A start-up is building a small lunar rover. Its geologists and operators need the instrument arm in their hands now, to practise placing the instrument and to plan the first drive. It needs a three-axis arm with an X-ray spectrometer head, delivered stowed on a display plate with two carrying handles. The same arm must bolt to the rover's flat front wall with M4 screws.

The head has to stop close to a rock and know how far away it is. It carries a cooled detector and eight source capsules, 5 mm across and 4 mm long, which are inert in these units. The instrument team must be able to take the head away closed. A joint that has passed its tests must be exchangeable unopened.

The arm works stretched out level in the lab, and later in vacuum, cold and abrasive dust. It must keep its pose without power. Motor drivers and main electronics stay in the rover.

The maker is an instrument machine shop. One fitter assembles everything, and the numbers pay for no moulds or dies.

| Need | Target |
|---|---|
| Arms a year | 3 |
| Head carried | 0.75 kg |
| Reach, shoulder to the head's face | at least 440 mm |
| Swing from along the wall to straight out | 90° |
| Joint speed | 3°/s |
| Measuring gap, sensed by the head | 10 to 30 mm |
| Supply for drives and heaters | 28 V, 30 W at most |
| Mass on the rover | 4 kg at most |
| Mass complete with plate | 12 kg at most |
| Stowed length along the wall | 480 mm at most |
| Stowed depth off the wall | 220 mm at most |
| Display plate | within 620 × 300 mm |
| Launch, stowed | 20 g in any direction |

# The design

**What the lab and the launch ask**

On the Moon the arm weighs a sixth of what it weighs here, so the lab sizes the drives. Stretched level, the head's centre of mass lies 463 mm from the shoulder: 0.75 kg × 9.81 × 0.463 = 3.4 N·m. Wrist joint, tube and harness bring that to about 6 N·m. At the wrist the lever is 158 mm, and head and bracket ask about 1.2 N·m.

Launch sizes the supports. At 20 g the head pulls with 0.75 × 196 = 147 N, which is 23 N·m at the wrist. No small drive holds that, so the stowed head needs its own support.

**Folding the head under the tube**

The first axis, J1, lies parallel to the wall and swings the arm out. J2 crosses it at right angles, and J3 runs parallel to J2, 305 mm away. From J3 the head's face is another 194 mm, so the reach is 499 mm.

A straight stowed arm is simpler to release. Even at 440 mm of reach, though, the cable loop behind the shoulder adds about 80 mm, which makes 520 mm against 480. I fold the head back under the tube. The stowed arm then takes about 430 mm with its cables, and the head ends up beside a firm support. The tube's flanges are the highest point, 193 mm off the wall.

**One joint, built three times**

The wrist could have a smaller joint. That would save some mass but split nine joints a year into two designs, with two sets of gauges and spares. I use one module throughout. The wrist's motor gets a different planetary stage, and the places of stop lugs and switch strikers set 90, 180 or 270° of travel.

A larger planetary gearmotor could give the torque alone. With 1° of play at its output, however, the head would wander 499 × sin 1° = 9 mm, nearly the whole smallest gap. A size 14 strain wave set of 100:1 behind it divides that play by 100.

The motor gives 7 mN·m, of which its magnetic detent takes 1.5. I allow 0.04 N·m for the cold gear and 0.7 N·m for seals, preload and harness.

- J1 and J2, 50:1 planetary: ((5.5 mN·m × 50 × 0.7) − 0.04) × 100 × 0.7 − 0.7 = 10 N·m. The gear limits this to 7.8, against 6 needed.
- J3, 25:1 planetary, which loses less: ((5.5 mN·m × 25 × 0.8) − 0.04) × 100 × 0.7 − 0.7 = 4.2 N·m, held to 4, against 1.2 needed.

At 3°/s the shoulder motors turn at 0.5 × 5,000 = 2,500 rev/min, where 7 mN·m is 1.8 W of their 6 W. The detents hold 7.5 and 3.7 N·m with the power off, so no brake has to be released.

**Bearings that stay free in the cold**

Two angular contact bearings, 40 × 52 × 7, sit back to back round the strain wave cup. In an aluminium housing, 100 K of cooling would close the seat on the steel ring by about 13 × 10⁻⁶ × 100 × 52 = 0.07 mm. Titanium follows the ring within about 0.01 mm. Gear housing, hub, cap and spool are therefore titanium grade 2. The ring nuts are silver-plated 420 steel, which grows nearly alike and does not gall on titanium. The input bearing still sits in the aluminium motor adapter, which closes on it by about 13 × 10⁻⁶ × 100 × 13 = 0.017 mm. That seat needs titanium or a looser fit.

If J1 alone had to carry the whole arm and head in a launch load across its axis, 3.4 kg × 196 = 666 N would act 51 mm from the bearings. That is 34 N·m against about 100 allowed. The four M3 screws between hub and spool are the tightest spot. They lie 84 mm from that load, and the 56 N·m puts about 1.6 kN on the farthest one. In class 8.8 it yields at 640 × 5.03 = 3.2 kN; the class has yet to be specified. A load along J1's axis acts farther to one side, so there the head's support must share it.

**Dust and ends of travel**

Dust meets a 0.4 mm labyrinth, then felt, then a PTFE lip. Encoder, switches, bearings and gear all lie behind these. Each joint has an absolute encoder and two limit switches, which open about 5° before the end of the range. Three degrees past the end, a dog on the joint's output side meets a lug on its housing.

**Links cut from solid**

At three arms a year, turning and milling win for the whole load-bearing structure. Base, corner housings and bracket are aluminium 7075-T6. The tube is 6061-T6, 39 mm across with a 1.5 mm wall. The shoulder's 14 N·m peak stresses it to only 9 MPa. Its diameter suits the end flanges, where eight M2 heads must clear the tube. Spigots centre it, and two relieved dowels at each end keep J3 parallel to J2.

**A lock that lets go once**

The bracket sits on two 90° cones, 34 mm apart, on a trestle. A side load on the head acts 114 mm beyond them: 147 × 114 / 34 = 493 N on each cone. With the arm's share I estimate 650 N. An M3 rod pulls the bracket down with 2 kN, of which the cones ask about half. A heated release unit then breaks the rod at a notch. A motorised latch could be reused, but it adds a mechanism that must work in dust. The price is a new rod after each release.

**The head**

Detector, shield and sources sit in one steel holder, screwed to the shell's front. The shell is also the cooler's radiator: 1.6 W × 8.5 K/W is a rise of about 14 K. An infrared emitter with a near and a far receiver senses the gap from the ratio of two echoes. A dowelled heel and two spacers set the head metal to metal on the bracket. All four screws are driven from outside, so it comes off closed.

**Cables across the joints**

Power and signals cross each joint in a free loop. Those of J2 and J3 are clamped at both ends. J2's loop is 170 mm long where its travel asks 135, and J3's 405 where it asks 375. The sensor leads turn with their spools inside four posts, so nothing winds up. Each joint unplugs at two connectors.

**Building and servicing**

The fitter builds and runs in each joint by itself. Shoulder housing and J2 are joined while the housing is still empty, because the screwdriver passes through the space for J1's motor. The upper corner housing follows, then J1, then the tube. The wrist joins the tube last, with the closed head already on it. The arm is then bolted to the plate, where the trestle already stands, and the harness is laid. A joint leaves the arm whole once its neighbours are unscrewed.

**Check against the brief**

- Head carried: met, 0.75 kg stretched level on Earth.
- Reach: met, 499 mm.
- Swing: met, 90° on the rover's wall and on the display plate. On a plate of 550 mm J2's drum would hit a handle at 73°. The plate therefore reaches 70 mm farther at J1's end, to the 620 mm allowed, and carries that handle out with it, at a cost of 0.85 kg. The arm clears the handle by about 20 mm, which a gripping hand fills, so hands must stay off it while the drives have power. This hazard stays open until the handle gets a guard, which isn't in the model.
- Speed: met by calculation, 3°/s.
- Measuring gap: to be tested. The echo ratio should rise from 0.28 at 10 mm to 0.71 at 30. With the wrist bent at 90°, J2's 3°/s brings the face forward at 305 × 0.052 = 16 mm/s. That crosses those 20 mm in about 1.3 s, so the rover's stopping time has to be worked out too.
- Source capsules: open. The eight holes are 5 mm across and the dummies 4.9, so a full 5 mm capsule has no play. The holes must be opened to the capsules' tolerance, still to be asked.
- Electronics: met, motor drivers and main unit are in the rover.
- Supply: met, 25.2 W at most while joints move, 12 W while they stand and 28 W during the release unit's pulse. At 0.5 A a motor, three at once could draw 42 W, or 54 W with the three heaters at 4 W. The rover's electronics therefore switch the heaters off while any joint moves, and the drivers are set to hold each motor's supply current to 0.3 A, which makes 3 × 0.3 × 28 = 25.2 W. Whether a cold joint still starts on that has to be tested. The release unit takes 28 V × 1 A = 28 W while the joints stand, and with the heaters that would be 40 W, so they are switched off for its pulse too.
- Mass on the rover: met, 11.1 kg less the 7.5 kg plate, about 3.6 kg.
- Mass complete: met, 11.1 kg.
- Stowed length and depth: met, about 430 and 193 mm.
- Plate: met in width, 250 mm. The length is 620 mm with nothing to spare, so its drawing must rule out any plus tolerance. A loose harness end overhangs it by about 6 mm.
- Launch: to be tested. The head's face has 3 mm to the wall, and I expect it to move about 1 mm.
- Pose without power: met, 7.5 N·m held against 6 at the shoulder and 3.7 against 1.2 at the wrist.
- Closed head and unopened joints: met.
- M4 mounting: met, six screws in the foot and four in the trestle.
- Three a year: met as to tooling, since no piece made here needs a mould or die.
- Vacuum, cold and dust: to be tested, once the input bearing's seat has been changed.

Three more points stay open. J3's cable loop has only 30 mm to spare, and must be lengthened if it pulls tight in the cold. J1 must lift the head to 65° before the other joints move, and the wrist must unfold before J2 passes 60°; the rover's software has to enforce both. Mask and collimator are titanium, whose own X-ray lines would blur the soil's titanium reading once live sources go in. Before that, both need another metal, agreed with the instrument team.

design.py (build123d, millimetres) builds the pieces and their assembly, and ends with product, the parts list, where each made piece names the folder of its shop programs. Its other words: bodies: what moves as one, the first standing still; joins: how the copies of a body hold; joints: a tree, each at 0 in the pose drawn; after: joints that move first; couples: gears, screws, belts and cables; followers: pushed along until they touch; cables: drawn only; order: each copy with the way it comes from, and how far; show: about six seconds of the product at work; in_place: wound, tied or threaded where it sits; yearly: how many are made in a year; spec: the ratings, loads, sizes and flows of such a product; drives: what moves each axis; tools: tool points with their payload; unit: two parts of one bought reducer or screw; tolerances: datums, sizes and fits that matter, by piece. Part 1 of 4:

FILE: design.py
"""Three-axis instrument arm of a lunar rover with its X-ray spectrometer head, stowed on a display plate."""

import math

from build123d import *


# ---------------------------------------------------------------- axes
SHOULDER_X = 152  # J1 and J2 cross here
UPPER_ARM = 305  # J2 to J3
WRIST_X = SHOULDER_X - UPPER_ARM
ARM_Y = 42  # plane of tube and head
J1_Z = 60
J1_TO_J2 = 90  # along J1, from its output face
J1_Y = ARM_Y - J1_TO_J2
J2_RISE = 33.5  # output face of J2 above J1
J2_Z = J1_Z + J2_RISE
WRIST_DROP = 5  # the wrist's housing is so much longer
J3_Z = J2_Z - WRIST_DROP
# The drum of J2 meets the wall at 96 degrees of J1. On the display plate the right handle stands far enough out to clear it.
RANGES = ((0, 90), (-90, 90), (-225, 45))
SPANS = [high - low for low, high in RANGES]

# ---------------------------------------------------------------- fasteners and fits
PITCH = {2: 0.4, 2.5: 0.45, 3: 0.5, 4: 0.7}
TAP_DRILL = {2: 1.6, 2.5: 2.05, 3: 2.5, 4: 3.3}  # ISO metric coarse
CLEAR = {2: 2.4, 2.5: 2.9, 3: 3.4, 4: 4.5}
COUNTERBORE = {2: 4.2, 2.5: 5, 3: 6, 4: 8}
CAP_HEAD = {2: (3.8, 1.5), 2.5: (4.5, 2), 3: (5.5, 2.5), 4: (7, 3)}  # ISO 4762: head, key
RUN_OUT = 3  # pitches that a blind hole is drilled past its thread
PILOT_PLAY = 0.04  # comes off each spigot
GEAR_PLAY = 0.01  # of the pilots that centre the strain wave set
GEAR_POSITION = 0.02  # the zone in which each of them lies to its bearing seat
LEAD_IN = 0.3
DOWEL_D, DOWEL_L = 2.5, 8  # ISO 2338
DOWEL_TIGHT, DOWEL_SLIP, DOWEL_DEPTH = 2.48, 2.53, 5
RING_PITCH, RING_NUT_H, RING_SLOT_W, RING_SLOT_DEPTH, RELIEF_W = 0.5, 2.8, 3, 1, 1.1  # the bearings' ring nuts

# ---------------------------------------------------------------- joint module: z runs from the output face toward the motor
# Output spool
DISC_R, DISC_T = 28.5, 3
DISC_PCD, DISC_N = 52, 16
NECK_R, NECK_BORE_R = 21.5, 20.5
LIP_R, LIP_Z, LIP_TOP = 33, 24.5, 26.5
LIP_STEP, LIP_STEP_R = 28.5, 27.9  # the band's pilot, which overlaps the housing's end as a labyrinth
OUTPUT_PILOT_R, OUTPUT_PILOT_H, SPIGOT_H = 19, 2.5, 2.3
OUTPUT_PCD, OUTPUT_N, OUTPUT_START, OUTPUT_THREAD, OUTPUT_DOWEL_AT, OUTPUT_DOWEL_Z = 30, 6, 15, 4.8, 105, -2
SPOOL_FLOOR = 9.5
# Band with its stop dog
BAND_R, BAND_BORE_R, BAND_TOP, BAND_EDGE = 33.5, 31.7, 45.5, 1.5
BAND_FOOT_R, BAND_FOOT_TOP = 28.8, 32
BAND_PCD, BAND_N, BAND_THREAD = 61.2, 16, 6
DOG_AT, DOG_HALF, DOG_TOP, DOG_ROOT = 11.25, 10.5, 47.5, 2.2
VENT_D, VENT_Z, VENT_AT = 1.5, 42, (120, 150)
# Four posts hang under band screws, and cage the sensor lead's turns on the neck
CAGE_R, CAGE_T, CAGE_W, CAGE_GAP, CAGE_TAB_END, CAGE_N = 26.3, 1.2, 6, 0.3, 32.8, 4
CAGE_AT = [[first + k * 360 / CAGE_N for k in range(CAGE_N)] for first in (22.5, 22.5, 67.5)]  # in each spool's frame
CAGE_AT[2][2] += 360 / BAND_N  # the post behind J3 stands one screw further on, which leaves the lead room to bend from its plug
# Output bearings: a matched pair of 71808, back to back, ground to 150 N of preload. Both pairs of rings are clamped solid between
# titanium shoulders and chromium steel nuts, which grow with heat nearly as they do. At 25 degrees of contact they bear over 28.5 mm, and take 100 N m of tilt
BEARING_BORE_R, BEARING_R, BEARING_W = 20, 26, 7
PAIR_UNDER = 0.1  # the most that a pair is ground under its width, which sets hub, cup and spool in the housing
BALL_D, BALL_N, BALL_R = 3, 28, 23
BEARING_Z = 32.5
BEARING_2_Z = BEARING_Z + BEARING_W
BEARING_TOP = BEARING_2_Z + BEARING_W
COLLAR_R, ABUTMENT_R = 21.6, 24.2
# Strain wave cup set, size 14
SPLINE_R, SPLINE_W, SPLINE_PCD, SPLINE_N, SPLINE_HOLE = 25, 6, 44, 6, 3.5
SPLINE_Z = 54.5
CUP_R, CUP_WALL, CUP_DEPTH = 17.65, 0.5, 18.5
CUP_BOSS_R, CUP_BOSS_T, CUP_BORE_R, CUP_PCD, CUP_N = 11.5, 3, 5.5, 17, 6
CUP_Z = SPLINE_Z - CUP_DEPTH
GENERATOR_R, GENERATOR_W, GENERATOR_HUB_R, GENERATOR_L, GENERATOR_SET_Z = 16.9, 5.7, 7.3, 10, 8
GENERATOR_TOP = SPLINE_Z + GENERATOR_W
WAVE_RATIO = 100
CUP_CLAMP_T, CUP_CLAMP_L = 1.5, 6
SPLINE_SEAT_R = SPLINE_R + GEAR_PLAY / 2
# Gear housing
FLANGE_R, FLANGE_PCD, FLANGE_N = 33, 59, 16
HOUSING_TOP, HOUSING_R, HOUSING_SEAT_R, HOUSING_STEP = 59.5, 26.5, 27.5, 49
HOUSING_END, SHELF_Z, SHELF_BORE_R, HOUSING_MOUTH_R, HOUSING_MOUTH_Z = 27, 49.8, 18.75, 26.4, 57.3
CAP_THREAD, RELIEF_Z, RELIEF_R, KEYWAY_TOP = 53, 29.3, 26.6, 32.4
FLANGE_DOWEL_AT = 78.75
# Stop lugs: the first ends every joint's travel one way, the second stands where the range puts it
LUG_HALF, LUG_H = 9, 8.5
LUG_SCREW_R, LUG_HOLE, LUG_SINK = 29.7, 2.6, 2.7
OVERTRAVEL = 3  # degrees from the end of a range to its hard stop
LUG_AT = -11.25
DOG_TO_LUG = DOG_HALF + LUG_HALF + OVERTRAVEL
SECOND_LUG_AT = [LUG_AT - 2 * DOG_TO_LUG - span for span in SPANS]
END_TURN = LUG_AT - DOG_TO_LUG - DOG_AT  # the spool's angle in the housing at the first lug's end of travel
# Output hub
SHAFT_R, SHAFT_BORE_R, SHAFT_Z, HUB_Z, HUB_BORE_R, HUB_FLOOR, HUB_PILOT_Z = 12, 5, 6, 31.3, 18.5, 35, 32
HUB_SCREW_N, HUB_THREAD, HUB_DOWEL_AT = 4, 7.5, 45
HUB_TOP, HUB_NUT_R, HUB_RELIEF_R, HUB_RELIEF_Z = BEARING_TOP + RING_NUT_H, 22.1, 19.55, BEARING_TOP - LEAD_IN
# Bearing cap, keyed to the housing. Dust meets the labyrinth, the felt and then the lip seal before it reaches the sensors or the bearings
CAP_Z, CAP_BORE_R, CAP_BOSS_R, CAP_WAIST_R, CAP_RIM_Z, CAP_RECESS_R, CAP_RECESS_Z = 23, 12.3, 20.2, 24, 30, 22.3, 30.9
CAP_RIM_R = BEARING_R - 0.05
KEY_W, KEY_H, KEY_R, KEY_RELIEF = 3, 2, 27.3, 2.2
SEAL_BORE_R, SEAL_W, SEAL_LIP_R, SEAL_TIGHT = 19, 3, 20.75, 0.2
FELT_R, FELT_ROOM, FELT_T = 23, 2, 2.5
CAP_STEP = LIP_TOP + FELT_ROOM
# The sensor board stands on the spool's floor, with limit switches and read head; strikers and encoder ring hang from the cap
BOARD_R, BOARD_BORE_R, BOARD_T, BOARD_GAP = 20.2, 12.3, 1.6, 2
BOARD_SCREW_R, BOARD_SCREWS_AT, BOARD_HOLE = 17.2, (180, 270, 0), 2.2
BOARD_Z = SPOOL_FLOOR + BOARD_GAP
BOARD_TOP = BOARD_Z + BOARD_T
SCALE_R, SCALE_W, SCALE_BORE_R, SCALE_HUB_R, SCALE_L = 13.5, 4.5, 12.4, 13.3, 9
READER_AT, READER_GAP, READER_SIZE, READER_PINS = 90, 0.4, (4, 8, 9.5), [(0, y) for y in (2.7, 0.9, -0.9, -2.7)]
READER_R = SCALE_R + READER_GAP + READER_SIZE[0] / 2
SCALE_Z = BOARD_TOP + (READER_SIZE[2] - SCALE_W) / 2  # the ring's tracks are centred on the read head
PIN_D, PIN_L, PIN_HOLE = 0.45, 2.6, 0.8
SWITCH_L, SWITCH_H, SWITCH_T, SWITCH_PIN_PITCH, SWITCH_PIN_HOLE = 8.3, 6.5, 5.3, 2.54, 1
# A switch opens at 0.3 to 0.9 of its stroke, and stands within 0.3 of its height: any striker presses it 0.4 past its click and leaves 0.3 to spare, so none is set
PLUNGER_D, PLUNGER_OFF, PLUNGER_OUT, PLUNGER_TRAVEL, PLUNGER_PRESS = 1.6, 1.5, 2.4, 2.2, 1.6
SWITCH_R, SWITCH_TURNS = 16.8, (0, 180)
PLUNGER_R = math.hypot(SWITCH_R, PLUNGER_OFF)
SWITCH_AT = [READER_AT + side * (math.degrees(math.atan2(PLUNGER_OFF, SWITCH_R)) - END_TURN - OVERTRAVEL) for side in (1, -1)]
STRIKER_R, STRIKER_FLAT_R, STRIKER_RAMP, STRIKER_SHOULDER_R, STRIKER_SHOULDER_H, STRIKER_STEM = 2.9, 0.5, 2, 1.8, 0.3, 5
STRIKER_H = CAP_Z - (BOARD_TOP + SWITCH_H + PLUNGER_OUT - PLUNGER_PRESS)
STRIKER_AT = [sorted({READER_AT, (READER_AT + 2 * END_TURN - span) % 360}) for span in SPANS]  # they never come between the two plungers, where the read head stands
STRIKER_HOLES = sorted({a for angles in STRIKER_AT for a in angles})
# The board's wires drop into a well in the floor, to a socket in the neck; they cross no moving gap
SENSOR_AT, SENSOR_Z, SENSOR_HOLE, WELL_R, WELL_D, WELL_Z = 225, 6.3, 4.5, 16, 6, 3.8
SENSOR_SHANK, SENSOR_FLANGE_T, SENSOR_NOSE_D, SENSOR_NOSE_TOP, SENSOR_PLUG_R, SENSOR_PLUG_TOP, SENSOR_OUTLET, SENSOR_OUTLET_R = 3, 0.8, 4, 3, 3, 5, 5, 1.9
WIRE_PADS = [(x, y) for x in (-1.2, 1.2) for y in (-3, -1, 1, 3)]
# Motor adapter and input shaft but for the adapter's rim
ADAPTER_TOP, ADAPTER_PILOT_R, ADAPTER_PILOT_H = 62.5, 25.6, 1.5
ADAPTER_RING_R, ADAPTER_RING_Z = HOUSING_MOUTH_R - 0.2, HOUSING_MOUTH_Z + 0.2
ADAPTER_RECESS, ADAPTER_ROOF, ADAPTER_HEAD_HOLE, HAT_R = 60.6, 61, 5.8, 12.5
INPUT_BORE_R, INPUT_R, INPUT_W, INPUT_Z, INPUT_ABUTMENT_R = 3, 6.5, 5, 61.8, 5.7  # bearing 686
INPUT_TOP = INPUT_Z + INPUT_W
COUPLING_R, COUPLING_H, COUPLING_SLOT, COUPLING_SLOT_DEPTH = 4, 3.3, 2.55, 3
COUPLING_END, COUPLING_FLAT, COUPLING_FLAT_L, COUPLING_THREAD = GENERATOR_TOP - GENERATOR_L + 0.2, 2.6, 3.8, 6.5
SPACER_R, SLEEVE_BORE_R = 3.9, 5.5
MOTOR_Z, MOTOR_R, MOTOR_L, MOTOR_PILOT_H, MOTOR_PCD, MOTOR_N, MOTOR_SEAT = 72, 11, 37, 1.5, 19, 4, 67
MOTOR_SHAFT_R, MOTOR_SHAFT_L, MOTOR_FLATS = 2, 4.6, 2.5
GEARHEAD_L = 22
HEATER_T, HEATER_L = 0.25, 16
# Each joint unplugs at two connectors, the motor's on the adapter and the sensor board's in the neck
SOCKET_L, PLUG_L, PLUG_W, PLUG_T, TONGUE = 7, 6, 5, 2.5, (2.5, 3.8, 1.3)
MOTOR_PLUG_AT, MOTOR_PLUG_R, THERMISTOR_AT = 150, 15.5, 90

# ---------------------------------------------------------------- corner housings and tube
CORNER_R, CORNER_WALL, CORNER_FLANGE_TOP, CORNER_BLEND = 26.5, 1.5, 65, 0.6
WRIST_COLLAR_T, WRIST_COLLAR_H = 0.3, 4
TUBE_AXIS, CORNER_ABOVE = 93.5, 18  # the tube's axis in J2's frame, and the housing's top above it
PAD_R, PAD_BACK, PAD_FACE, PAD_BLEND = 24, 21.5, 27.5, 5
PAD_RECESS, PAD_OPENING_R, PAD_THREAD = 1.6, 15, 7
PAD_DRIVER_HOLE = 3  # through each cheek of the pad, for the driver of the flange screw under it
TUBE_R, TUBE_BORE_R, TUBE_FLANGE_T, TUBE_SPIGOT, TUBE_PCD, TUBE_N = 19.5, 18, 3, 1.4, 44, 8
# The spigot centres each end of the tube, and two diamond-headed dowels keep J3 parallel to J2 within 0.1 degree
TUBE_DOWEL_L, TUBE_DOWEL_DEPTH, TUBE_DOWEL_OUT = 6, 4, 2.5
DIAMOND_W, DIAMOND_ANGLE = 2, 60
TUBE_L = UPPER_ARM - 2 * PAD_FACE
TUBE_Z = J2_Z + TUBE_AXIS
LEAD_HOLE_D, LEAD_HOLE_Z, GROMMET_BORE, GROMMET_D, GROMMET_LIP = 7, 102, 3.5, 10, 1.5  # the bare hole lets the motor's plug through
BREATHER_Z, BREATHER_KEY, BREATHER_H, BREATHER_L = 80, 5, 2.5, 3
BOSS_TOP = J2_RISE + OUTPUT_PILOT_H  # the shoulder housing's boss, which carries J2
BOSS_SEAT, DRIVER_HOLE, KEY_SLOT_W, KEY_SLOT_FLOOR, HEAD_ROOM_R, HEAD_ROOM_DEPTH = 28, 6.8, 4.6, 27.2, 11.8, 3.5
ACCESS_T, ACCESS_HALF, ACCESS_L, ACCESS_SCREWS = 1, 52, 40, [(180 + a, z) for a in (-40, 40) for z in (-14.5, 14.5)]

# ---------------------------------------------------------------- base and plate
PLATE_L, PLATE_W, PLATE_T, PLATE_X, PLATE_EDGE, PLATE_THREAD = 620, 250, 18, 35, 0.5, 10  # its middle lies toward J1's end, where the arm swings out
HANDLE_X, HANDLE_D, HANDLE_SPAN, HANDLE_H, HANDLE_BEND, HANDLE_SINK = (-257, 327), 8, 122, 37, 36, 12
HANDLE_HOLE = 8.1
WELD_LEG, WELD_SPOT_D, WELD_SPOT_DEPTH = 4, 28, 0.3
FOOT_Y, FOOT_L, FOOT_W, FOOT_T, FOOT_CORNER, BASE_PAD_T = -77.5, 68, 52, 5, 1.5, 2
FOOT_BOLTS = [(x, y) for x in (-28, 28) for y in (-20, 0, 20)]
FOOT_Z = PLATE_T + BASE_PAD_T
POST_R, POST_TOP, SADDLE_H, SADDLE_TOP_R, SEAM = 22.5, 38, 17, 21, 0.5
GUSSET_AT, GUSSET_W, GUSSET_SLOPE, GUSSET_ROOT = (230, 310), 6, 30, 2.2
GUSSET_H = POST_TOP - SEAM - FOOT_Z - FOOT_T
GUSSET_R = POST_R + GUSSET_H * math.tan(math.radians(GUSSET_SLOPE))
BARREL_R, BARREL_L, BARREL_COLLAR_R, BARREL_COLLAR_L, BARREL_FLANGE_R, BARREL_FLANGE_T = 20, 51, 23, 15, 30, 3
BARREL_BORE_R, BARREL_END_T, BARREL_VENT_Z = 12.5, 3, -9
POST_BACK = J1_Y - BARREL_COLLAR_L - FOOT_Y  # flat where the barrel's collar bears
POST_SCREWS, POST_SCREW_SEAT = [(0, y) for y in (-13, -2.5, 8)], 6.5
POST_DOWELS = [(-15, 0), (15, 0)]

# ---------------------------------------------------------------- head bracket and trestle
BRACKET_T, BRACKET_THIN, BRACKET_START, BRACKET_STEP, BRACKET_KINK, BRACKET_END = 10.5, 5, -4, 13, 34, 75
BRACKET_HALF, BRACKET_END_HALF, BRACKET_WALL, BRACKET_FLOOR = 29.5, 17, 2.5, 3
UPRIGHT_T, UPRIGHT_H, RIB_START, RIB_H, POCKET_START, POCKET_END, POCKET_CORNER = 5, 12, 46, 6, 55, 64, 3.2
KERB_R, KERB_W, KERB_HALF = 29.5, 2, 60
BRACKET_SCREWS_AT = (-90, -67.5, -22.5, 22.5, 67.5, 90)
LOCK_X, LOCK_RECESS_D, LOCK_RECESS_Z, LOCK_ROD_TOP = 44, 18, -3.5, 2
KEEPER_GAP, KEEPER_ROOM_D, KEEPER_SEAT = 0.7, 10, -7
# Two cones take the side loads of launch: 20 g asks 650 N of one, and both pull 1 kN of the rod's 2 kN
CONES, CONE_ANGLE, CONE_R, CONE_LAND, CONE_H, CONE_HOLE, CONE_TIGHT, CONE_SHANK = [(0, -17), (0, 17)], 45, 4.8, 0.5, 4, 5, 0.02, 4.5
CONE_GAP, CONE_PILOT, CONE_PILOT_DEPTH = 1.5, 2.9, 7
CONE_SLOPE = math.tan(math.radians(CONE_ANGLE))
CONE_SEAT_R = CONE_R - (CONE_GAP - CONE_LAND) * CONE_SLOPE
TRESTLE_X, TRESTLE_PAD_T = WRIST_X + LOCK_X, 5
TRESTLE_Z = PLATE_T + TRESTLE_PAD_T
TRESTLE_H, TRESTLE_BEVEL, TRESTLE_RIDGE = 51, 3.5, (46, 11)
TRESTLE_TOP = J3_Z - BRACKET_T - CONE_GAP - TRESTLE_Z
TRESTLE_HALF_X, TRESTLE_HALF_Y, TRESTLE_SILL, RIB_T, RIB_TOP = 18.5, 29, 15, 3, 46
ARCH_R, ARCH_CROWN, WINDOW_HALF, WINDOW_TOP, WINDOW_CORNER = 15.5, 48.5, 20, 45, 7
EAR_X, EAR_Y, EAR_R, EAR_T, EAR_ROOM = 23.5, 32, 5.5, 4, 5
TRESTLE_BOLTS = [(i * EAR_X, j * EAR_Y) for i in (-1, 1) for j in (-1, 1)]
RELEASE_R, RELEASE_H, RELEASE_FLANGE, RELEASE_SCREWS = 13, 13, (26, 44, 1.5), [(0, -18), (0, 18)]
RELEASE_THREAD, RELEASE_GRIP, PAD_WINDOW, PAD_GATE = 8, 7, (30, 48), 10

# ---------------------------------------------------------------- sensor head: z runs from its back to its face, y is up
HEAD_DROP, HEAD_GAP = 34, 9  # its axis below the output face of J3; its back from the bracket
HEAD_L, HEAD_R, HEAD_BORE_R, RIM_R, RIM_T = 110, 32, 30.5, 42, 3
RIM_FLAT, RIM_TOP_FLAT = 33.5, 38.5  # 3 mm off the wall, where 20 g at launch lowers the face by about 1; under the terminal block
HEAD_PCD, HEAD_SCREWS_AT = 77, (22.5, 67.5, 112.5, 157.5, 202.5, 225, 315, 337.5)  # a socket fits between nut and shell; the lowest two stand aside from the flat
HEAD_LUG_HALF, HEAD_LUG_TOP, HEAD_LUG_CORNER = 16, 46.5, 3
HEAD_PLATE_T, HEAD_PLAY, HEAD_BREATHER = 5, 0.2, (-20, 8)  # with its milled pilot
# The head bears on the bracket metal to metal, by a dowelled heel and two spacers. All four screws are driven from outside, so it comes off closed.
MOUNT_UPPER, MOUNT_LOWER = [(-11, 42.5), (11, 42.5)], [(-5, 20.5), (5, 20.5)]
HEEL_HALF, HEEL_LOW, HEEL_TOP, HEEL_CORNER = 10, 17, 38, 3
MOUNT_DOWELS, MOUNT_THREAD = [(-6, 30), (6, 30)], 8
MOUNT_SPACER_R, BLOCK_T = 3.5, 3.5
MOUNT_SPIGOT_HOLE, MOUNT_SPIGOT_TIGHT, MOUNT_SPIGOT_L = 5, 0.02, 2.5
HEAD_PAD_R, HEAD_PAD_TOP, HEAD_PAD_T, HEAD_PAD_SINK, HEAD_PAD_SCREWS = 32.5, -12, 6, 4, [(-14, -20), (14, -20)]
SOCKET_AT, SOCKET_D, SOCKET_FLANGE_R, SOCKET_OUT = (20, 8), 8, 5.5, 3
OUTLET_X, OUTLET_Z, OUTLET_PITCH, OUTLET_T = 10, -4.6, 4.6, 6  # the head's plug takes two cables side by side
FRONT_WALL, FRONT_OPENING_R, FRONT_PCD, FRONT_N, FRONT_SINK = 5, 23, 54, 4, 2.7
MASK_T, MASK_SOURCE_D, MASK_EYE_D, MASK_CENTRE_D = 1, 3.5, 6.7, 10
HOLDER_T, HOLDER_THREAD, DETECTOR_ROOM_R = 22, 7, 7.8
SHIELD_R, SHIELD_WALL, SHIELD_L = 8.5, 1, 19
APERTURE_R, APERTURE_L, COLLIMATOR_FLANGE_T = 4, 8, 1
SOURCE_D, SOURCE_L, SOURCE_PCD, SOURCE_N = 5, 4, 24, 8
# The range sensor's emitter throws a narrow spot, which a near and a far receiver watch. The ratio of their echoes rises steadily with the gap, on dark soil as on light rock:
# 0.07 at contact, 0.28 at 10 mm, 0.54 at 20 and 0.71 at 30
EYE_PCD, EYES_AT, EYE_HOLE, EYE_ROOM_D = 39, (208, 180, 152), 6.5, 8.5
EYE_BUSH_BORE, EYE_BUSH_PLAY, EYE_BUSH_FLANGE_D, EYE_BUSH_FLANGE_T, LENS_R, LENS_H = 4.8, 0.06, 8.2, 0.7, 2.2, 1
EYE_D, EYE_L, EYE_FLANGE_D, EYE_FLANGE_T, EYE_TAB, EYE_LEAD_L, EYE_LEADS = 4.7, 4.8, 5.5, 0.3, 1, 12.7, [(-1.27, 0), (1.27, 0)]  # JEDEC TO-18
DETECTOR_R, DETECTOR_L, HEADER_R, HEADER_T, STUD_L, DETECTOR_PIN_L, DETECTOR_PIN_PITCH = 7, 13, 7.6, 1.5, 6, 11.6, 2.54  # TO-8, 12 pins
SINK_R, SINK_T, SINK_PIN_HOLE = 28, 3, 1.5
PREAMP_R, PREAMP_PCD, PREAMP_N, PREAMP_GAP, PREAMP_HOLE, STANDOFF_STUD = 28, 44, 3, 6, 2.7, 8
HOLDER_Z = HEAD_L - FRONT_WALL - MASK_T - HOLDER_T
SHIELD_Z = HOLDER_T - COLLIMATOR_FLANGE_T - SHIELD_L  # in the holder
EYE_Z = HOLDER_T + MASK_T - EYE_L  # in the holder: the cans end flush with the mask
EYE_SEAT = EYE_Z + EYE_BUSH_FLANGE_T
PREAMP_Z, PREAMP_PLUG, BIAS_PLUG = HOLDER_Z - SINK_T - PREAMP_GAP, (3, -20), (15, -11)

# ---------------------------------------------------------------- harness fittings
CLAMP_W, CLAMP_T, CLAMP_TAIL, CLAMP_REACH, CLAMP_R, CLAMP_BORE_R, CLAMP_MOUTH = 7, 2, 2.4, 11, 5, 3.2, 4.5
BASE_CLAMP_AT, J2_CLAMP_AT, J3_CLAMP_AT = 270, 337.5, (270, 315)  # in each spool's frame
TUBE_CLAMP_AT = 337.5  # behind the tube, where they stay 5 mm off the wall
HEAD_CLAMP_AT = 337.5  # behind the head
CLIP_X, CLIP_L, CLIP_HALF, CLIP_FOOT, CLIP_WALL = 68, 10, 15, 1, 0.8  # on the tube's back, where the wrist's loop hangs from it
CLIP_EYE = TUBE_R + CLIP_FOOT + CLAMP_BORE_R
TIE_AT, TIE_TURN, TIE_SIZE, TIE_W, TIE_T, TIE_TAIL = (-45, -82), -12, (46, 19), 7.6, 1.5, 38
SLEEVE_D, SLEEVE_L, SLEEVE_AT = 12, 80, (9, 9)  # the plug lies on top of the coil, under the tie


# ================================================================ helpers
def polar(r, angle):
    return r * math.cos(math.radians(angle)), r * math.sin(math.radians(angle))


def circle(pcd, n, start=0):
    return [polar(pcd / 2, start + k * 360 / n) for k in range(n)]


def swung(points, r, angle):
    """A pattern set at radius r and turned to an angle."""
    return [polar(math.hypot(r + x, y), angle + math.degrees(math.atan2(y, r + x))) for x, y in points]


def radial(angle):
    """The plane for holes that point outward at an angle."""
    return Plane.YZ.rotated((0, 0, angle))


def section(*corners):
    """A half section to revolve about z, from corners (r, z) or (r, z, chamfer)."""
    points = []
    for k, corner in enumerate(corners):
        here = Vector(corner[:2])
        if len(corner) == 2:
            points.append(here)
        else:
            points += [here + (Vector(other[:2]) - here).normalized() * corner[2] for other in (corners[k - 1], corners[(k + 1) % len(corners)])]
    return Face(Wire.make_polygon([(p.X, 0, p.Y) for p in points]))


def sleeve(inner, outer, low, high, edge=0):
    """The half section of a plain ring."""
    return section(*[(r, z, edge) if edge else (r, z) for r, z in ((inner, low), (outer, low), (outer, high), (inner, high))])


def sector(inner, outer, middle, half, z):
    """A piece of a ring, lying at height z."""
    ends = [Vector(*polar(r, middle - half), z) for r in (inner, outer)]
    return Face.revolve(Edge.make_line(*ends), 2 * half, Axis.Z)


def holes(points, d, start, end, plane=Plane.XY):
    """Holes along the plane's normal, from start to end."""
    with Locations(*[plane.location * Pos(x, y, (start + end) / 2) for x, y in points]):
        Cylinder(d / 2, abs(end - start), mode=Mode.SUBTRACT)


def tapped(points, m, start, end, plane=Plane.XY):
    """Blind threads from start to end, with the tap drill's run-out beyond."""
    holes(points, m, start, end, plane)
    holes(points, TAP_DRILL[m], start, end + math.copysign(RUN_OUT * PITCH[m], end - start), plane)


def spigot(r):
    return r - PILOT_PLAY / 2


FLANGE_HOLES = circle(FLANGE_PCD, FLANGE_N)
LINK_HOLES, MODULE_HOLES = FLANGE_HOLES[::2], FLANGE_HOLES[1::2]  # for the corner housing's screws; for the adapter's own
FLANGE_DOWEL = [polar(FLANGE_PCD / 2, FLANGE_DOWEL_AT)]
LUG_HOLES = [polar(LUG_SCREW_R, a) for a in (LUG_AT, *SECOND_LUG_AT)]
DISC_HOLES, BAND_HOLES = circle(DISC_PCD, DISC_N), circle(BAND_PCD, BAND_N)
OUTPUT_HOLES, OUTPUT_DOWEL = circle(OUTPUT_PCD, OUTPUT_N, OUTPUT_START), [polar(OUTPUT_PCD / 2, OUTPUT_DOWEL_AT)]
HUB_HOLES, HUB_DOWEL = circle(CUP_PCD, HUB_SCREW_N), [polar(CUP_PCD / 2, HUB_DOWEL_AT)]
STRIKER_POINTS = [polar(PLUNGER_R, a) for a in STRIKER_HOLES]
KEY_RELIEFS = [(CAP_RIM_R, side * (KEY_W + KEY_RELIEF) / 2) for side in (-1, 1)]
CUP_HOLES, SPLINE_HOLES = circle(CUP_PCD, CUP_N), circle(SPLINE_PCD, SPLINE_N)
MOTOR_HOLES, BOARD_HOLES, WELL = circle(MOTOR_PCD, MOTOR_N, 45), [polar(BOARD_SCREW_R, a) for a in BOARD_SCREWS_AT], [polar(WELL_R, SENSOR_AT)]
TUBE_HOLES, TUBE_DOWELS = circle(TUBE_PCD, TUBE_N, 180 / TUBE_N), circle(TUBE_R + PAD_R, 2)
UNDER_PAD = [(x, y) for x, y in LINK_HOLES if PAD_BLEND < x < PAD_FACE]
HEAD_HOLES = [polar(HEAD_PCD / 2, a) for a in HEAD_SCREWS_AT]
FRONT_HOLES, SOURCES = circle(FRONT_PCD, FRONT_N, 45), circle(SOURCE_PCD, SOURCE_N, 180 / SOURCE_N)
PREAMP_HOLES = circle(PREAMP_PCD, PREAMP_N)
DETECTOR_HOLES = [p for side in range(0, 360, 90) for p in swung([(0, n * DETECTOR_PIN_PITCH) for n in (-1, 0, 1)], 2 * DETECTOR_PIN_PITCH, side)]
EYES = [polar(EYE_PCD / 2, a) for a in EYES_AT]
EYE_WIRES = [(x + u, y + v) for x, y in EYES for u, v in EYE_LEADS]
BRACKET_HOLES = [polar(DISC_PCD / 2, a) for a in BRACKET_SCREWS_AT]
SWITCH_PINS = [(0, n * SWITCH_PIN_PITCH) for n in (-1, 0, 1)]
CONE_SEATS = [(LOCK_X + x, y) for x, y in CONES]

# Where the three modules stand. The spools' angles follow from where each joint is in its range.
J1_CLOCK = 225  # keeps J1's stop lugs clear of the harness
SPOOL_TURN = (END_TURN + RANGES[0][0], END_TURN + RANGES[1][0], END_TURN - RANGES[2][1])
J1_FRAME = Location(Plane((SHOULDER_X, J1_Y, J1_Z), x_dir=(0, 0, 1), z_dir=(0, 1, 0)))
HOUSINGS = (J1_FRAME * Rot(0, 0, J1_CLOCK), Pos(SHOULDER_X, ARM_Y, J2_Z), Pos(WRIST_X, ARM_Y, J3_Z))
SPOOLS = [place * Rot(0, 0, turn) for place, turn in zip(HOUSINGS, SPOOL_TURN)]
CORNERS = (J1_FRAME, HOUSINGS[1] * Rot(0, 0, 180), HOUSINGS[2])
CORNER_DOWEL_AT = (FLANGE_DOWEL_AT + J1_CLOCK, FLANGE_DOWEL_AT - 180, FLANGE_DOWEL_AT)
LEAD_HOLE_AT, BREATHER_AT = (-112.5, -70, 70), (112.5, -112.5, 112.5)
BOSS_PLANE = Plane((0, 0, J1_TO_J2), x_dir=(0, 1, 0), z_dir=(1, 0, 0))  # in the shoulder housing: parallel to the plate
BOSS_HOLES = circle(OUTPUT_PCD, OUTPUT_N, OUTPUT_START + SPOOL_TURN[1])
BOSS_DOWEL = [polar(OUTPUT_PCD / 2, OUTPUT_DOWEL_AT + SPOOL_TURN[1])]
BRACKET_DOWEL = [polar(OUTPUT_PCD / 2, OUTPUT_DOWEL_AT + SPOOL_TURN[2])]
BARREL_SCREWS = [(0, FOOT_Y + y - J1_Y) for _, y in POST_SCREWS]
HEAD_X = WRIST_X + BRACKET_END + HEAD_GAP
HEAD = Location(Plane((HEAD_X, ARM_Y, J3_Z - HEAD_DROP), x_dir=(0, 1, 0), z_dir=(1, 0, 0)))
FOOT, TRESTLE = Pos(SHOULDER_X, FOOT_Y, FOOT_Z), Pos(TRESTLE_X, ARM_Y, TRESTLE_Z)
PLATE_HOLES = [(SHOULDER_X + x, FOOT_Y + y) for x, y in FOOT_BOLTS] + [(TRESTLE_X + x, ARM_Y + y) for x, y in TRESTLE_BOLTS]
HANDLE_HOLES = [(x, j * HANDLE_SPAN / 2) for x in HANDLE_X for j in (-1, 1)]


# ================================================================ plate and base
def make_display_plate():
    with BuildPart() as plate:
        with BuildSketch():
            with Locations((PLATE_X, 0)):
                Rectangle(PLATE_L, PLATE_W)
        extrude(amount=PLATE_T)
        chamfer(plate.edges().group_by(Axis.Z)[-1], PLATE_EDGE)
        tapped(PLATE_HOLES, 4, PLATE_T, PLATE_T - PLATE_THREAD)
        holes(HANDLE_HOLES, HANDLE_HOLE, PLATE_T, PLATE_T - HANDLE_SINK)
        holes(HANDLE_HOLES, WELD_SPOT_D, PLATE_T, PLATE_T - WELD_SPOT_DEPTH)
    return plate.part


def make_handle():
    half = HANDLE_SPAN / 2
    with BuildPart() as handle:
        with BuildLine(Plane.YZ) as path:
            FilletPolyline((-half, -HANDLE_SINK), (-half, HANDLE_H), (half, HANDLE_H), (half, -HANDLE_SINK), radius=HANDLE_BEND)
        with BuildSketch(Plane.XY.offset(-HANDLE_SINK)):
            with Locations((0, -half)):
                Circle(HANDLE_D / 2)
        sweep(path=path.line)
    return handle.part


def make_base_pad():
    with BuildPart() as pad:
        with BuildSketch():
            RectangleRounded(FOOT_L, FOOT_W, FOOT_CORNER)
        extrude(amount=BASE_PAD_T)
        holes(FOOT_BOLTS, CLEAR[4], 0, BASE_PAD_T)
    return pad.part


def gussets():
    """Two sloping ribs at the front of the post."""
    with BuildPart() as ribs:
        with BuildSketch(Plane.XY.offset(FOOT_T)) as plan:
            Circle(POST_R)
            for angle in GUSSET_AT:
                with Locations(Rot(0, 0, angle)):
                    Rectangle(GUSSET_R + 1, GUSSET_W, align=(Align.MIN, Align.CENTER))
            fillet([v for v in plan.vertices() if v.Y < -1 and math.hypot(v.X, v.Y) < POST_R + 0.1], GUSSET_ROOT)
            Rectangle(2 * POST_R, POST_R, align=(Align.CENTER, Align.MIN), mode=Mode.SUBTRACT)
        extrude(amount=GUSSET_H)
        revolve(section((0, FOOT_T), (GUSSET_R, FOOT_T), (POST_R, FOOT_T + GUSSET_H), (0, FOOT_T + GUSSET_H)), Axis.Z, mode=Mode.INTERSECT)
    return ribs.part


def make_base_foot():
    top = POST_TOP - FOOT_Z
    with BuildPart() as foot:
        with BuildSketch():
            RectangleRounded(FOOT_L, FOOT_W, FOOT_CORNER)
        extrude(amount=FOOT_T)
        with BuildSketch():
            Circle(POST_R)
            with Locations((0, POST_BACK)):
                Rectangle(2 * POST_R, POST_R, align=(Align.CENTER, Align.MIN), mode=Mode.SUBTRACT)
        extrude(amount=top)
        chamfer(foot.edges().group_by(Axis.Z)[-1], SEAM)
        add(gussets())
        holes(FOOT_BOLTS + POST_SCREWS, CLEAR[4], 0, top)
        holes(POST_SCREWS, COUNTERBORE[4], 0, POST_SCREW_SEAT)
        holes(POST_DOWELS, DOWEL_TIGHT, top, top - DOWEL_DEPTH)
    return foot.part


def make_base_saddle():
    with BuildPart() as saddle:
        revolve(section((0, 0), (POST_R, 0, SEAM), (SADDLE_TOP_R, SADDLE_H), (0, SADDLE_H)), Axis.Z)
        with Locations((0, POST_BACK, 0)):
            Box(2 * POST_R, POST_R, SADDLE_H, align=(Align.CENTER, Align.MIN, Align.MIN), mode=Mode.SUBTRACT)
        holes([(0, J1_Z - POST_TOP)], 2 * BARREL_R, -POST_R, POST_R, Plane.XZ)
        holes(POST_SCREWS, CLEAR[4], 0, SADDLE_H)
        holes(POST_DOWELS, DOWEL_SLIP, 0, DOWEL_DEPTH)
    return saddle.part


def make_base_barrel():
    """In the frame of J1's spool: +x points down to the saddle."""
    floor = BARREL_END_T - BARREL_L
    with BuildPart() as barrel:
        revolve(section((0, -BARREL_L), (BARREL_R, -BARREL_L, SEAM), (BARREL_R, -BARREL_COLLAR_L), (BARREL_COLLAR_R, -BARREL_COLLAR_L, SEAM),
                        (BARREL_COLLAR_R, -BARREL_FLANGE_T), (BARREL_FLANGE_R, -BARREL_FLANGE_T, LEAD_IN), (BARREL_FLANGE_R, 0, LEAD_IN),
                        (spigot(OUTPUT_PILOT_R), 0), (spigot(OUTPUT_PILOT_R), SPIGOT_H, LEAD_IN), (BARREL_BORE_R, SPIGOT_H, LEAD_IN), (BARREL_BORE_R, floor), (0, floor)), Axis.Z)
        holes(DISC_HOLES, CLEAR[2.5], -BARREL_FLANGE_T, 0)
        holes(OUTPUT_DOWEL, DOWEL_TIGHT, SPIGOT_H, SPIGOT_H - DOWEL_DEPTH)
        holes(BARREL_SCREWS, 4, 0, BARREL_R, Plane.YZ)
        holes([(0, BARREL_VENT_Z)], VENT_D, 0, BARREL_COLLAR_R, Plane.YZ)
    return barrel.part


# ================================================================ joint module
def make_output_spool():
    pilot = spigot(BAND_FOOT_R)
    with BuildPart() as spool:
        revolve(section((CUP_BORE_R, OUTPUT_PILOT_H), (OUTPUT_PILOT_R, OUTPUT_PILOT_H), (OUTPUT_PILOT_R, 0, LEAD_IN), (DISC_R, 0, LEAD_IN), (DISC_R, DISC_T), (NECK_R, DISC_T),
                        (NECK_R, LIP_Z), (LIP_R, LIP_Z), (LIP_R, LIP_TOP, LEAD_IN), (pilot, LIP_TOP), (pilot, LIP_STEP, LEAD_IN), (LIP_STEP_R, LIP_STEP), (LIP_STEP_R, LIP_TOP),
                        (NECK_BORE_R, LIP_TOP, SEAM), (NECK_BORE_R, SPOOL_FLOOR), (SHAFT_R, SPOOL_FLOOR, LEAD_IN), (SHAFT_R, SHAFT_Z), (CUP_BORE_R, SHAFT_Z)), Axis.Z)
        holes(DISC_HOLES, 2.5, 0, DISC_T)
        holes(BAND_HOLES, CLEAR[2], LIP_Z, LIP_TOP)
        tapped(OUTPUT_HOLES, 3, OUTPUT_PILOT_H, OUTPUT_PILOT_H + OUTPUT_THREAD)
        holes(OUTPUT_DOWEL, DOWEL_SLIP, OUTPUT_PILOT_H, OUTPUT_PILOT_H + DOWEL_DEPTH)
        holes(HUB_HOLES, CLEAR[3], 0, SHAFT_Z)
        holes(HUB_DOWEL, DOWEL_SLIP, 0, SHAFT_Z)
        holes(BOARD_HOLES, 2, 0, SPOOL_FLOOR)
        holes(WELL, WELL_D, WELL_Z, SPOOL_FLOOR)
        holes([(0, SENSOR_Z)], SENSOR_HOLE, WELL_R, NECK_R + 1, radial(SENSOR_AT))
    return spool.part


def make_band():
    with BuildPart() as band:
        revolve(section((BAND_FOOT_R, LIP_TOP, LEAD_IN), (BAND_R, LIP_TOP, SEAM), (BAND_R, BAND_TOP), (BAND_FOOT_R, BAND_TOP)), Axis.Z)
        fillet(band.edges().group_by(Axis.Z)[-1].sort_by(SortBy.RADIUS)[-1], BAND_EDGE)
        with BuildSketch(Plane.XY.offset(BAND_FOOT_TOP)) as room:  # all but the rib that carries the dog
            Circle(BAND_BORE_R)
            add(sector(BAND_FOOT_R, BAND_R, DOG_AT, DOG_HALF, 0), mode=Mode.SUBTRACT)
            fillet([v for v in room.vertices() if math.hypot(v.X, v.Y) > BAND_BORE_R - 0.1 and v.X > 0], DOG_ROOT)
        extrude(amount=BAND_TOP, mode=Mode.SUBTRACT)
        extrude(sector(BAND_FOOT_R, BAND_BORE_R, DOG_AT, DOG_HALF, BAND_TOP), DOG_TOP - BAND_TOP, dir=(0, 0, 1))
        tapped(BAND_HOLES, 2, LIP_TOP, LIP_TOP + BAND_THREAD)
        for angle in VENT_AT:
            holes([(0, VENT_Z)], VENT_D, BAND_FOOT_R, BAND_R + 1, radial(angle))
    return band.part


def make_neck_post():
    """A bent strip. The sensor plug can be threaded behind it."""
    foot, tab, back = DISC_T + CAGE_GAP, LIP_Z - CAGE_T, CAGE_R + CAGE_T
    with BuildPart() as post:
        with BuildSketch(Plane.XZ) as side:
            Polygon((CAGE_R, foot), (back, foot), (back, tab), (CAGE_TAB_END, tab), (CAGE_TAB_END, LIP_Z), (CAGE_R, LIP_Z), align=None)
            for corner, radius in (((back, tab), CAGE_T), ((CAGE_R, LIP_Z), 2 * CAGE_T)):
                fillet(side.vertices().sort_by_distance(corner)[0], radius)
        extrude(amount=CAGE_W / 2, both=True)
        holes([(BAND_PCD / 2, 0)], CLEAR[2], tab, LIP_Z)
    return post.part


def make_gear_housing():
    with BuildPart() as housing:
        revolve(section((CAP_THREAD / 2, HOUSING_END), (HOUSING_SEAT_R, HOUSING_END, LEAD_IN), (HOUSING_SEAT_R, HOUSING_STEP, SEAM), (HOUSING_R, HOUSING_STEP), (HOUSING_R, SPLINE_Z),
                        (FLANGE_R, SPLINE_Z), (FLANGE_R, HOUSING_TOP, LEAD_IN), (HOUSING_MOUTH_R, HOUSING_TOP, LEAD_IN), (HOUSING_MOUTH_R, HOUSING_MOUTH_Z), (SPLINE_SEAT_R, HOUSING_MOUTH_Z, LEAD_IN),
                        (SPLINE_SEAT_R, SPLINE_Z), (SHELF_BORE_R, SPLINE_Z), (SHELF_BORE_R, SHELF_Z), (ABUTMENT_R, SHELF_Z), (ABUTMENT_R, BEARING_TOP), (BEARING_R, BEARING_TOP),
                        (BEARING_R, RELIEF_Z + RELIEF_W, LEAD_IN), (RELIEF_R, RELIEF_Z + RELIEF_W), (RELIEF_R, RELIEF_Z), (CAP_THREAD / 2, RELIEF_Z)), Axis.Z)
        with Locations((BEARING_R, 0, KEYWAY_TOP)):
            Box(2 * KEY_W, KEY_W + PILOT_PLAY, KEYWAY_TOP - HOUSING_END, align=(Align.CENTER, Align.CENTER, Align.MAX), mode=Mode.SUBTRACT)
        holes(FLANGE_HOLES, 2, SPLINE_Z, HOUSING_TOP)
        holes(SPLINE_HOLES, 3, SHELF_Z, SPLINE_Z)
        holes(LUG_HOLES, LUG_HOLE, SPLINE_Z, HOUSING_TOP)
        holes(LUG_HOLES, COUNTERBORE[2.5], HOUSING_TOP - LUG_SINK, HOUSING_TOP)
        holes(FLANGE_DOWEL, DOWEL_TIGHT, SPLINE_Z, HOUSING_TOP)
    return housing.part


def make_stop_lug():
    """Its inner arc on the gear housing keeps it from turning; a steel screw in a close hole takes the 470 N of a stalled drive."""
    with BuildPart() as lug:
        extrude(sector(HOUSING_SEAT_R + 0.05, FLANGE_R, 0, LUG_HALF, 0), LUG_H, dir=(0, 0, -1))
        holes([(LUG_SCREW_R, 0)], 2.5, -LUG_H, 0)
    return lug.part

def make_output_hub():
    thread_start = HUB_RELIEF_Z + RELIEF_W
    with BuildPart() as hub:
        revolve(section((SHAFT_BORE_R, SHAFT_Z), (spigot(SHAFT_R), SHAFT_Z, SEAM), (spigot(SHAFT_R), HUB_Z), (COLLAR_R, HUB_Z), (COLLAR_R, BEARING_Z), (BEARING_BORE_R, BEARING_Z),
                        (BEARING_BORE_R, HUB_RELIEF_Z), (HUB_RELIEF_R, HUB_RELIEF_Z), (HUB_RELIEF_R, thread_start), (BEARING_BORE_R, thread_start), (BEARING_BORE_R, HUB_TOP, LEAD_IN),
                        (HUB_BORE_R, HUB_TOP), (HUB_BORE_R, HUB_FLOOR), (CUP_BOSS_R, HUB_FLOOR), (CUP_BOSS_R, CUP_Z), (CUP_BORE_R, CUP_Z, LEAD_IN), (CUP_BORE_R, HUB_PILOT_Z),
                        (SHAFT_BORE_R, HUB_PILOT_Z)), Axis.Z)
        tapped(CUP_HOLES, 3, CUP_Z, CUP_Z - HUB_THREAD)
        tapped(HUB_HOLES, 3, SHAFT_Z, SHAFT_Z + HUB_THREAD)
        holes(HUB_DOWEL, DOWEL_TIGHT, SHAFT_Z, SHAFT_Z + DOWEL_DEPTH)
    return hub.part


def ring_nut(inner, outer):
    """Bears with its face at z = 0; a tube key takes the four slots in the other."""
    with BuildPart() as nut:
        revolve(section((inner, 0, LEAD_IN), (outer, 0, LEAD_IN), (outer, RING_NUT_H), (inner, RING_NUT_H)), Axis.Z)
        with Locations((0, 0, RING_NUT_H)), PolarLocations(0, 2, 45, 180):
            Box(3 * outer, RING_SLOT_W, 2 * RING_SLOT_DEPTH, mode=Mode.SUBTRACT)
    return nut.part


def make_hub_nut():
    """Clamps the inner rings together with 1.5 kN, at 10 N m. It is of silver-plated chromium steel, which does not gall on the titanium."""
    return ring_nut(BEARING_BORE_R, HUB_NUT_R)


def make_cap_nut():
    """Clamps cap and outer rings against the housing's shoulder with 1.5 kN, at 12.5 N m; silver-plated like the hub nut."""
    return ring_nut(ABUTMENT_R, CAP_THREAD / 2)


def make_bearing_cap():
    """Its key sets strikers and encoder ring to the stop lugs within 0.1 degree, wherever the nut's thread ends."""
    seal_top, scale_top, scale_seat, clear = CAP_Z + SEAL_W, SCALE_Z + SCALE_L, SCALE_HUB_R + PILOT_PLAY / 2, BEARING_Z - SEAM
    with BuildPart() as cap:
        revolve(section((CAP_BORE_R, scale_top), (scale_seat, scale_top), (scale_seat, CAP_Z, LEAD_IN), (SEAL_BORE_R, CAP_Z, LEAD_IN), (SEAL_BORE_R, seal_top), (CAP_BOSS_R, seal_top, LEAD_IN),
                        (CAP_BOSS_R, CAP_STEP), (CAP_WAIST_R, CAP_STEP, LEAD_IN), (CAP_WAIST_R, CAP_RIM_Z), (CAP_RIM_R, CAP_RIM_Z), (CAP_RIM_R, BEARING_Z, LEAD_IN), (ABUTMENT_R, BEARING_Z),
                        (ABUTMENT_R, clear), (CAP_RECESS_R, clear), (CAP_RECESS_R, CAP_RECESS_Z), (CAP_BORE_R, CAP_RECESS_Z, LEAD_IN)), Axis.Z)
        with BuildSketch(Plane.XY.offset(CAP_RIM_Z)):
            Circle(KEY_R)
            with Locations((KEY_R, 0)):
                Rectangle(2 * KEY_H, KEY_W, mode=Mode.INTERSECT)
        extrude(amount=KEY_H)
        holes(KEY_RELIEFS, KEY_RELIEF, CAP_RIM_Z, BEARING_Z)
        holes(STRIKER_POINTS, DOWEL_TIGHT, CAP_Z, CAP_RECESS_Z)
    return cap.part


def make_felt_ring():
    """As cut; fitted, it is squeezed 20% between the cap and the spool's lip."""
    with BuildPart() as felt:
        revolve(sleeve(CAP_BOSS_R, FELT_R, 0, FELT_T), Axis.Z)
    return felt.part


def make_cup_clamp():
    """Spreads the screws' load on the cup's boss; its spigot centres the cup on the hub, and shuts the hub's bore against dust."""
    pilot = CUP_BORE_R - GEAR_PLAY / 2
    with BuildPart() as clamp:
        revolve(section((0, -CUP_CLAMP_L), (pilot, -CUP_CLAMP_L, LEAD_IN), (pilot, 0), (CUP_BOSS_R, 0, LEAD_IN), (CUP_BOSS_R, CUP_CLAMP_T), (0, CUP_CLAMP_T)), Axis.Z)
        holes(CUP_HOLES, CLEAR[3], 0, CUP_CLAMP_T)
    return clamp.part


def make_motor_adapter():
    """Its ring reaches down round the circular spline, and centres the wave generator in it."""
    step = ADAPTER_TOP + ADAPTER_PILOT_H
    with BuildPart() as adapter:
        revolve(section((SPLINE_SEAT_R, ADAPTER_RING_Z, LEAD_IN), (ADAPTER_RING_R, ADAPTER_RING_Z, LEAD_IN), (ADAPTER_RING_R, HOUSING_TOP), (FLANGE_R, HOUSING_TOP, LEAD_IN),
                        (FLANGE_R, ADAPTER_TOP, LEAD_IN), (spigot(ADAPTER_PILOT_R), ADAPTER_TOP), (spigot(ADAPTER_PILOT_R), step, LEAD_IN), (HAT_R, step), (HAT_R, MOTOR_Z, LEAD_IN),
                        (INPUT_R, MOTOR_Z, LEAD_IN), (INPUT_R, INPUT_Z), (INPUT_ABUTMENT_R, INPUT_Z), (INPUT_ABUTMENT_R, ADAPTER_ROOF), (HUB_BORE_R, ADAPTER_ROOF),
                        (HUB_BORE_R, ADAPTER_RECESS), (SPLINE_SEAT_R, ADAPTER_RECESS)), Axis.Z)
        holes(FLANGE_HOLES, CLEAR[2], HOUSING_TOP, ADAPTER_TOP)
        holes(SPLINE_HOLES, ADAPTER_HEAD_HOLE, HOUSING_TOP, step)
        holes(FLANGE_DOWEL, DOWEL_SLIP, HOUSING_TOP, ADAPTER_TOP)
        holes(MOTOR_HOLES, CLEAR[2], ADAPTER_ROOF, MOTOR_Z)
        holes(MOTOR_HOLES, COUNTERBORE[2], ADAPTER_ROOF, MOTOR_SEAT)
    return adapter.part


def make_input_coupling():
    """The motor's flatted shaft drives its slot; the wave generator's set screws bear on its two flats."""
    top, shank = INPUT_TOP + COUPLING_H, INPUT_BORE_R - 0.005
    with BuildPart() as coupling:
        revolve(section((0, COUPLING_END), (shank, COUPLING_END, LEAD_IN), (shank, INPUT_TOP), (COUPLING_R, INPUT_TOP), (COUPLING_R, top, LEAD_IN), (0, top)), Axis.Z)
        with Locations((0, 0, top)):
            Box(3 * COUPLING_R, COUPLING_SLOT, 2 * COUPLING_SLOT_DEPTH, mode=Mode.SUBTRACT)
        with Locations((0, 0, COUPLING_END)), PolarLocations(COUPLING_FLAT, 2, angular_range=180):
            Box(INPUT_BORE_R, 2 * INPUT_BORE_R, COUPLING_FLAT_L, align=(Align.MIN, Align.CENTER, Align.MIN), mode=Mode.SUBTRACT)
        tapped([(0, 0)], 3, COUPLING_END, COUPLING_END + COUPLING_THREAD)
    return coupling.part


def make_input_spacer():
    with BuildPart() as spacer:
        revolve(sleeve(INPUT_BORE_R + 0.05, SPACER_R, 0, INPUT_Z - GENERATOR_TOP), Axis.Z)
    return spacer.part


def make_bearing_sleeve():
    """The motor's pilot holds the input bearing down through it; it is faced to length at assembly."""
    with BuildPart() as ring:
        revolve(sleeve(SLEEVE_BORE_R, INPUT_R - 0.05, 0, MOTOR_Z - MOTOR_PILOT_H - INPUT_TOP), Axis.Z)
    return ring.part


def make_striker():
    """A cone that rides over a limit switch's plunger. It is pressed into the cap up to its shoulder, which keeps it off the lip seal."""
    stem = DOWEL_D / 2
    with BuildPart() as striker:
        revolve(section((0, -STRIKER_STEM), (stem, -STRIKER_STEM, LEAD_IN), (stem, 0), (STRIKER_SHOULDER_R, 0), (STRIKER_SHOULDER_R, STRIKER_SHOULDER_H), (STRIKER_R, STRIKER_SHOULDER_H),
                        (STRIKER_R, STRIKER_H - STRIKER_RAMP), (STRIKER_FLAT_R, STRIKER_H), (0, STRIKER_H)), Axis.Z)
    return striker.part


def make_sensor_board():
    with BuildPart() as board:
        revolve(sleeve(BOARD_BORE_R, BOARD_R, 0, BOARD_T), Axis.Z)
        holes(BOARD_HOLES, BOARD_HOLE, 0, BOARD_T)
        holes([p for angle in SWITCH_AT for p in swung(SWITCH_PINS, SWITCH_R, angle)], SWITCH_PIN_HOLE, 0, BOARD_T)
        holes(swung(READER_PINS, READER_R, READER_AT) + swung(WIRE_PADS, WELL_R, SENSOR_AT), PIN_HOLE, 0, BOARD_T)
    return board.part


# ================================================================ links
def motor_cover(top, collar=0):
    """The half section of the closed cup that each corner housing is. The wrist's has a low collar above its flange."""
    bore, step = CORNER_R - CORNER_WALL, ADAPTER_TOP + ADAPTER_PILOT_H + 0.2
    root = CORNER_R + WRIST_COLLAR_T if collar else CORNER_R
    shoulder = [(root, CORNER_FLANGE_TOP + collar), (CORNER_R, CORNER_FLANGE_TOP + collar + WRIST_COLLAR_T)] if collar else []
    cup = section((ADAPTER_PILOT_R, ADAPTER_TOP, LEAD_IN), (FLANGE_R, ADAPTER_TOP, LEAD_IN), (FLANGE_R, CORNER_FLANGE_TOP), (root, CORNER_FLANGE_TOP), *shoulder, (CORNER_R, top),
                  (0, top), (0, top - CORNER_WALL), (bore, top - CORNER_WALL), (bore, step), (ADAPTER_PILOT_R, step))
    return cup.fillet_2d(CORNER_BLEND, cup.vertices().sort_by_distance((root, 0, CORNER_FLANGE_TOP))[:1])


def cover_holes(joint):
    """The flange takes eight screws and lets the heads of the module's own eight through. A breather vents cover, joint and tube."""
    holes(LINK_HOLES, CLEAR[2], ADAPTER_TOP, CORNER_FLANGE_TOP)
    holes(MODULE_HOLES, COUNTERBORE[2], ADAPTER_TOP, CORNER_FLANGE_TOP)
    holes([polar(FLANGE_PCD / 2, CORNER_DOWEL_AT[joint])], DOWEL_SLIP, ADAPTER_TOP, CORNER_FLANGE_TOP)
    holes([(0, LEAD_HOLE_Z)], LEAD_HOLE_D, 0, CORNER_R, radial(LEAD_HOLE_AT[joint]))
    holes([(0, BREATHER_Z)], 3, 0, CORNER_R, radial(BREATHER_AT[joint]))


def pad_plan():
    """The pad and its blend into the cup, seen along the joint's axis."""
    x = PAD_BACK - PAD_BLEND
    y = math.sqrt((CORNER_R + PAD_BLEND) ** 2 - x**2)
    with BuildSketch() as plan:
        with Locations((x * CORNER_R / (CORNER_R + PAD_BLEND), 0)):
            Rectangle(PAD_FACE, 2 * PAD_R, align=(Align.MIN, Align.CENTER))
        with Locations((x, y), (x, -y)):
            Circle(PAD_BLEND, mode=Mode.SUBTRACT)
        Circle(CORNER_R - CORNER_WALL / 2, mode=Mode.SUBTRACT)
    return plan.sketch


def corner_housing(joint, axis, collar=0):
    top, pad = axis + CORNER_ABOVE, Plane.YZ.shift_origin((0, 0, axis))
    with BuildPart() as housing:
        extrude(Pos(0, 0, axis - PAD_R) * pad_plan(), PAD_R + CORNER_ABOVE)
        with BuildSketch(pad):
            Circle(PAD_R)
        extrude(amount=PAD_FACE, mode=Mode.INTERSECT)
        with BuildSketch(pad.offset(PAD_BACK)):
            Circle(PAD_R)
        extrude(amount=PAD_FACE - PAD_BACK)
        with Locations((0, 0, ADAPTER_TOP)):
            Cylinder(CORNER_R - CORNER_WALL, top - CORNER_WALL - ADAPTER_TOP, align=(Align.CENTER, Align.CENTER, Align.MIN), mode=Mode.SUBTRACT)
        revolve(motor_cover(top, collar), Axis.Z)
        holes([(0, 0)], 2 * TUBE_R, PAD_FACE - PAD_RECESS, PAD_FACE, pad)
        holes([(0, 0)], 2 * PAD_OPENING_R, 0, PAD_FACE, pad)
        tapped(TUBE_HOLES, 2, PAD_FACE, PAD_FACE - PAD_THREAD, pad)
        holes(TUBE_DOWELS, DOWEL_TIGHT, PAD_FACE, PAD_FACE - TUBE_DOWEL_DEPTH, pad)
        holes(UNDER_PAD, PAD_DRIVER_HOLE, axis - PAD_R, axis + PAD_R)
        cover_holes(joint)
    return housing.part


def make_upper_corner_housing():
    return corner_housing(1, TUBE_AXIS)


def make_wrist_corner_housing():
    return corner_housing(2, TUBE_AXIS + WRIST_DROP, WRIST_COLLAR_H)
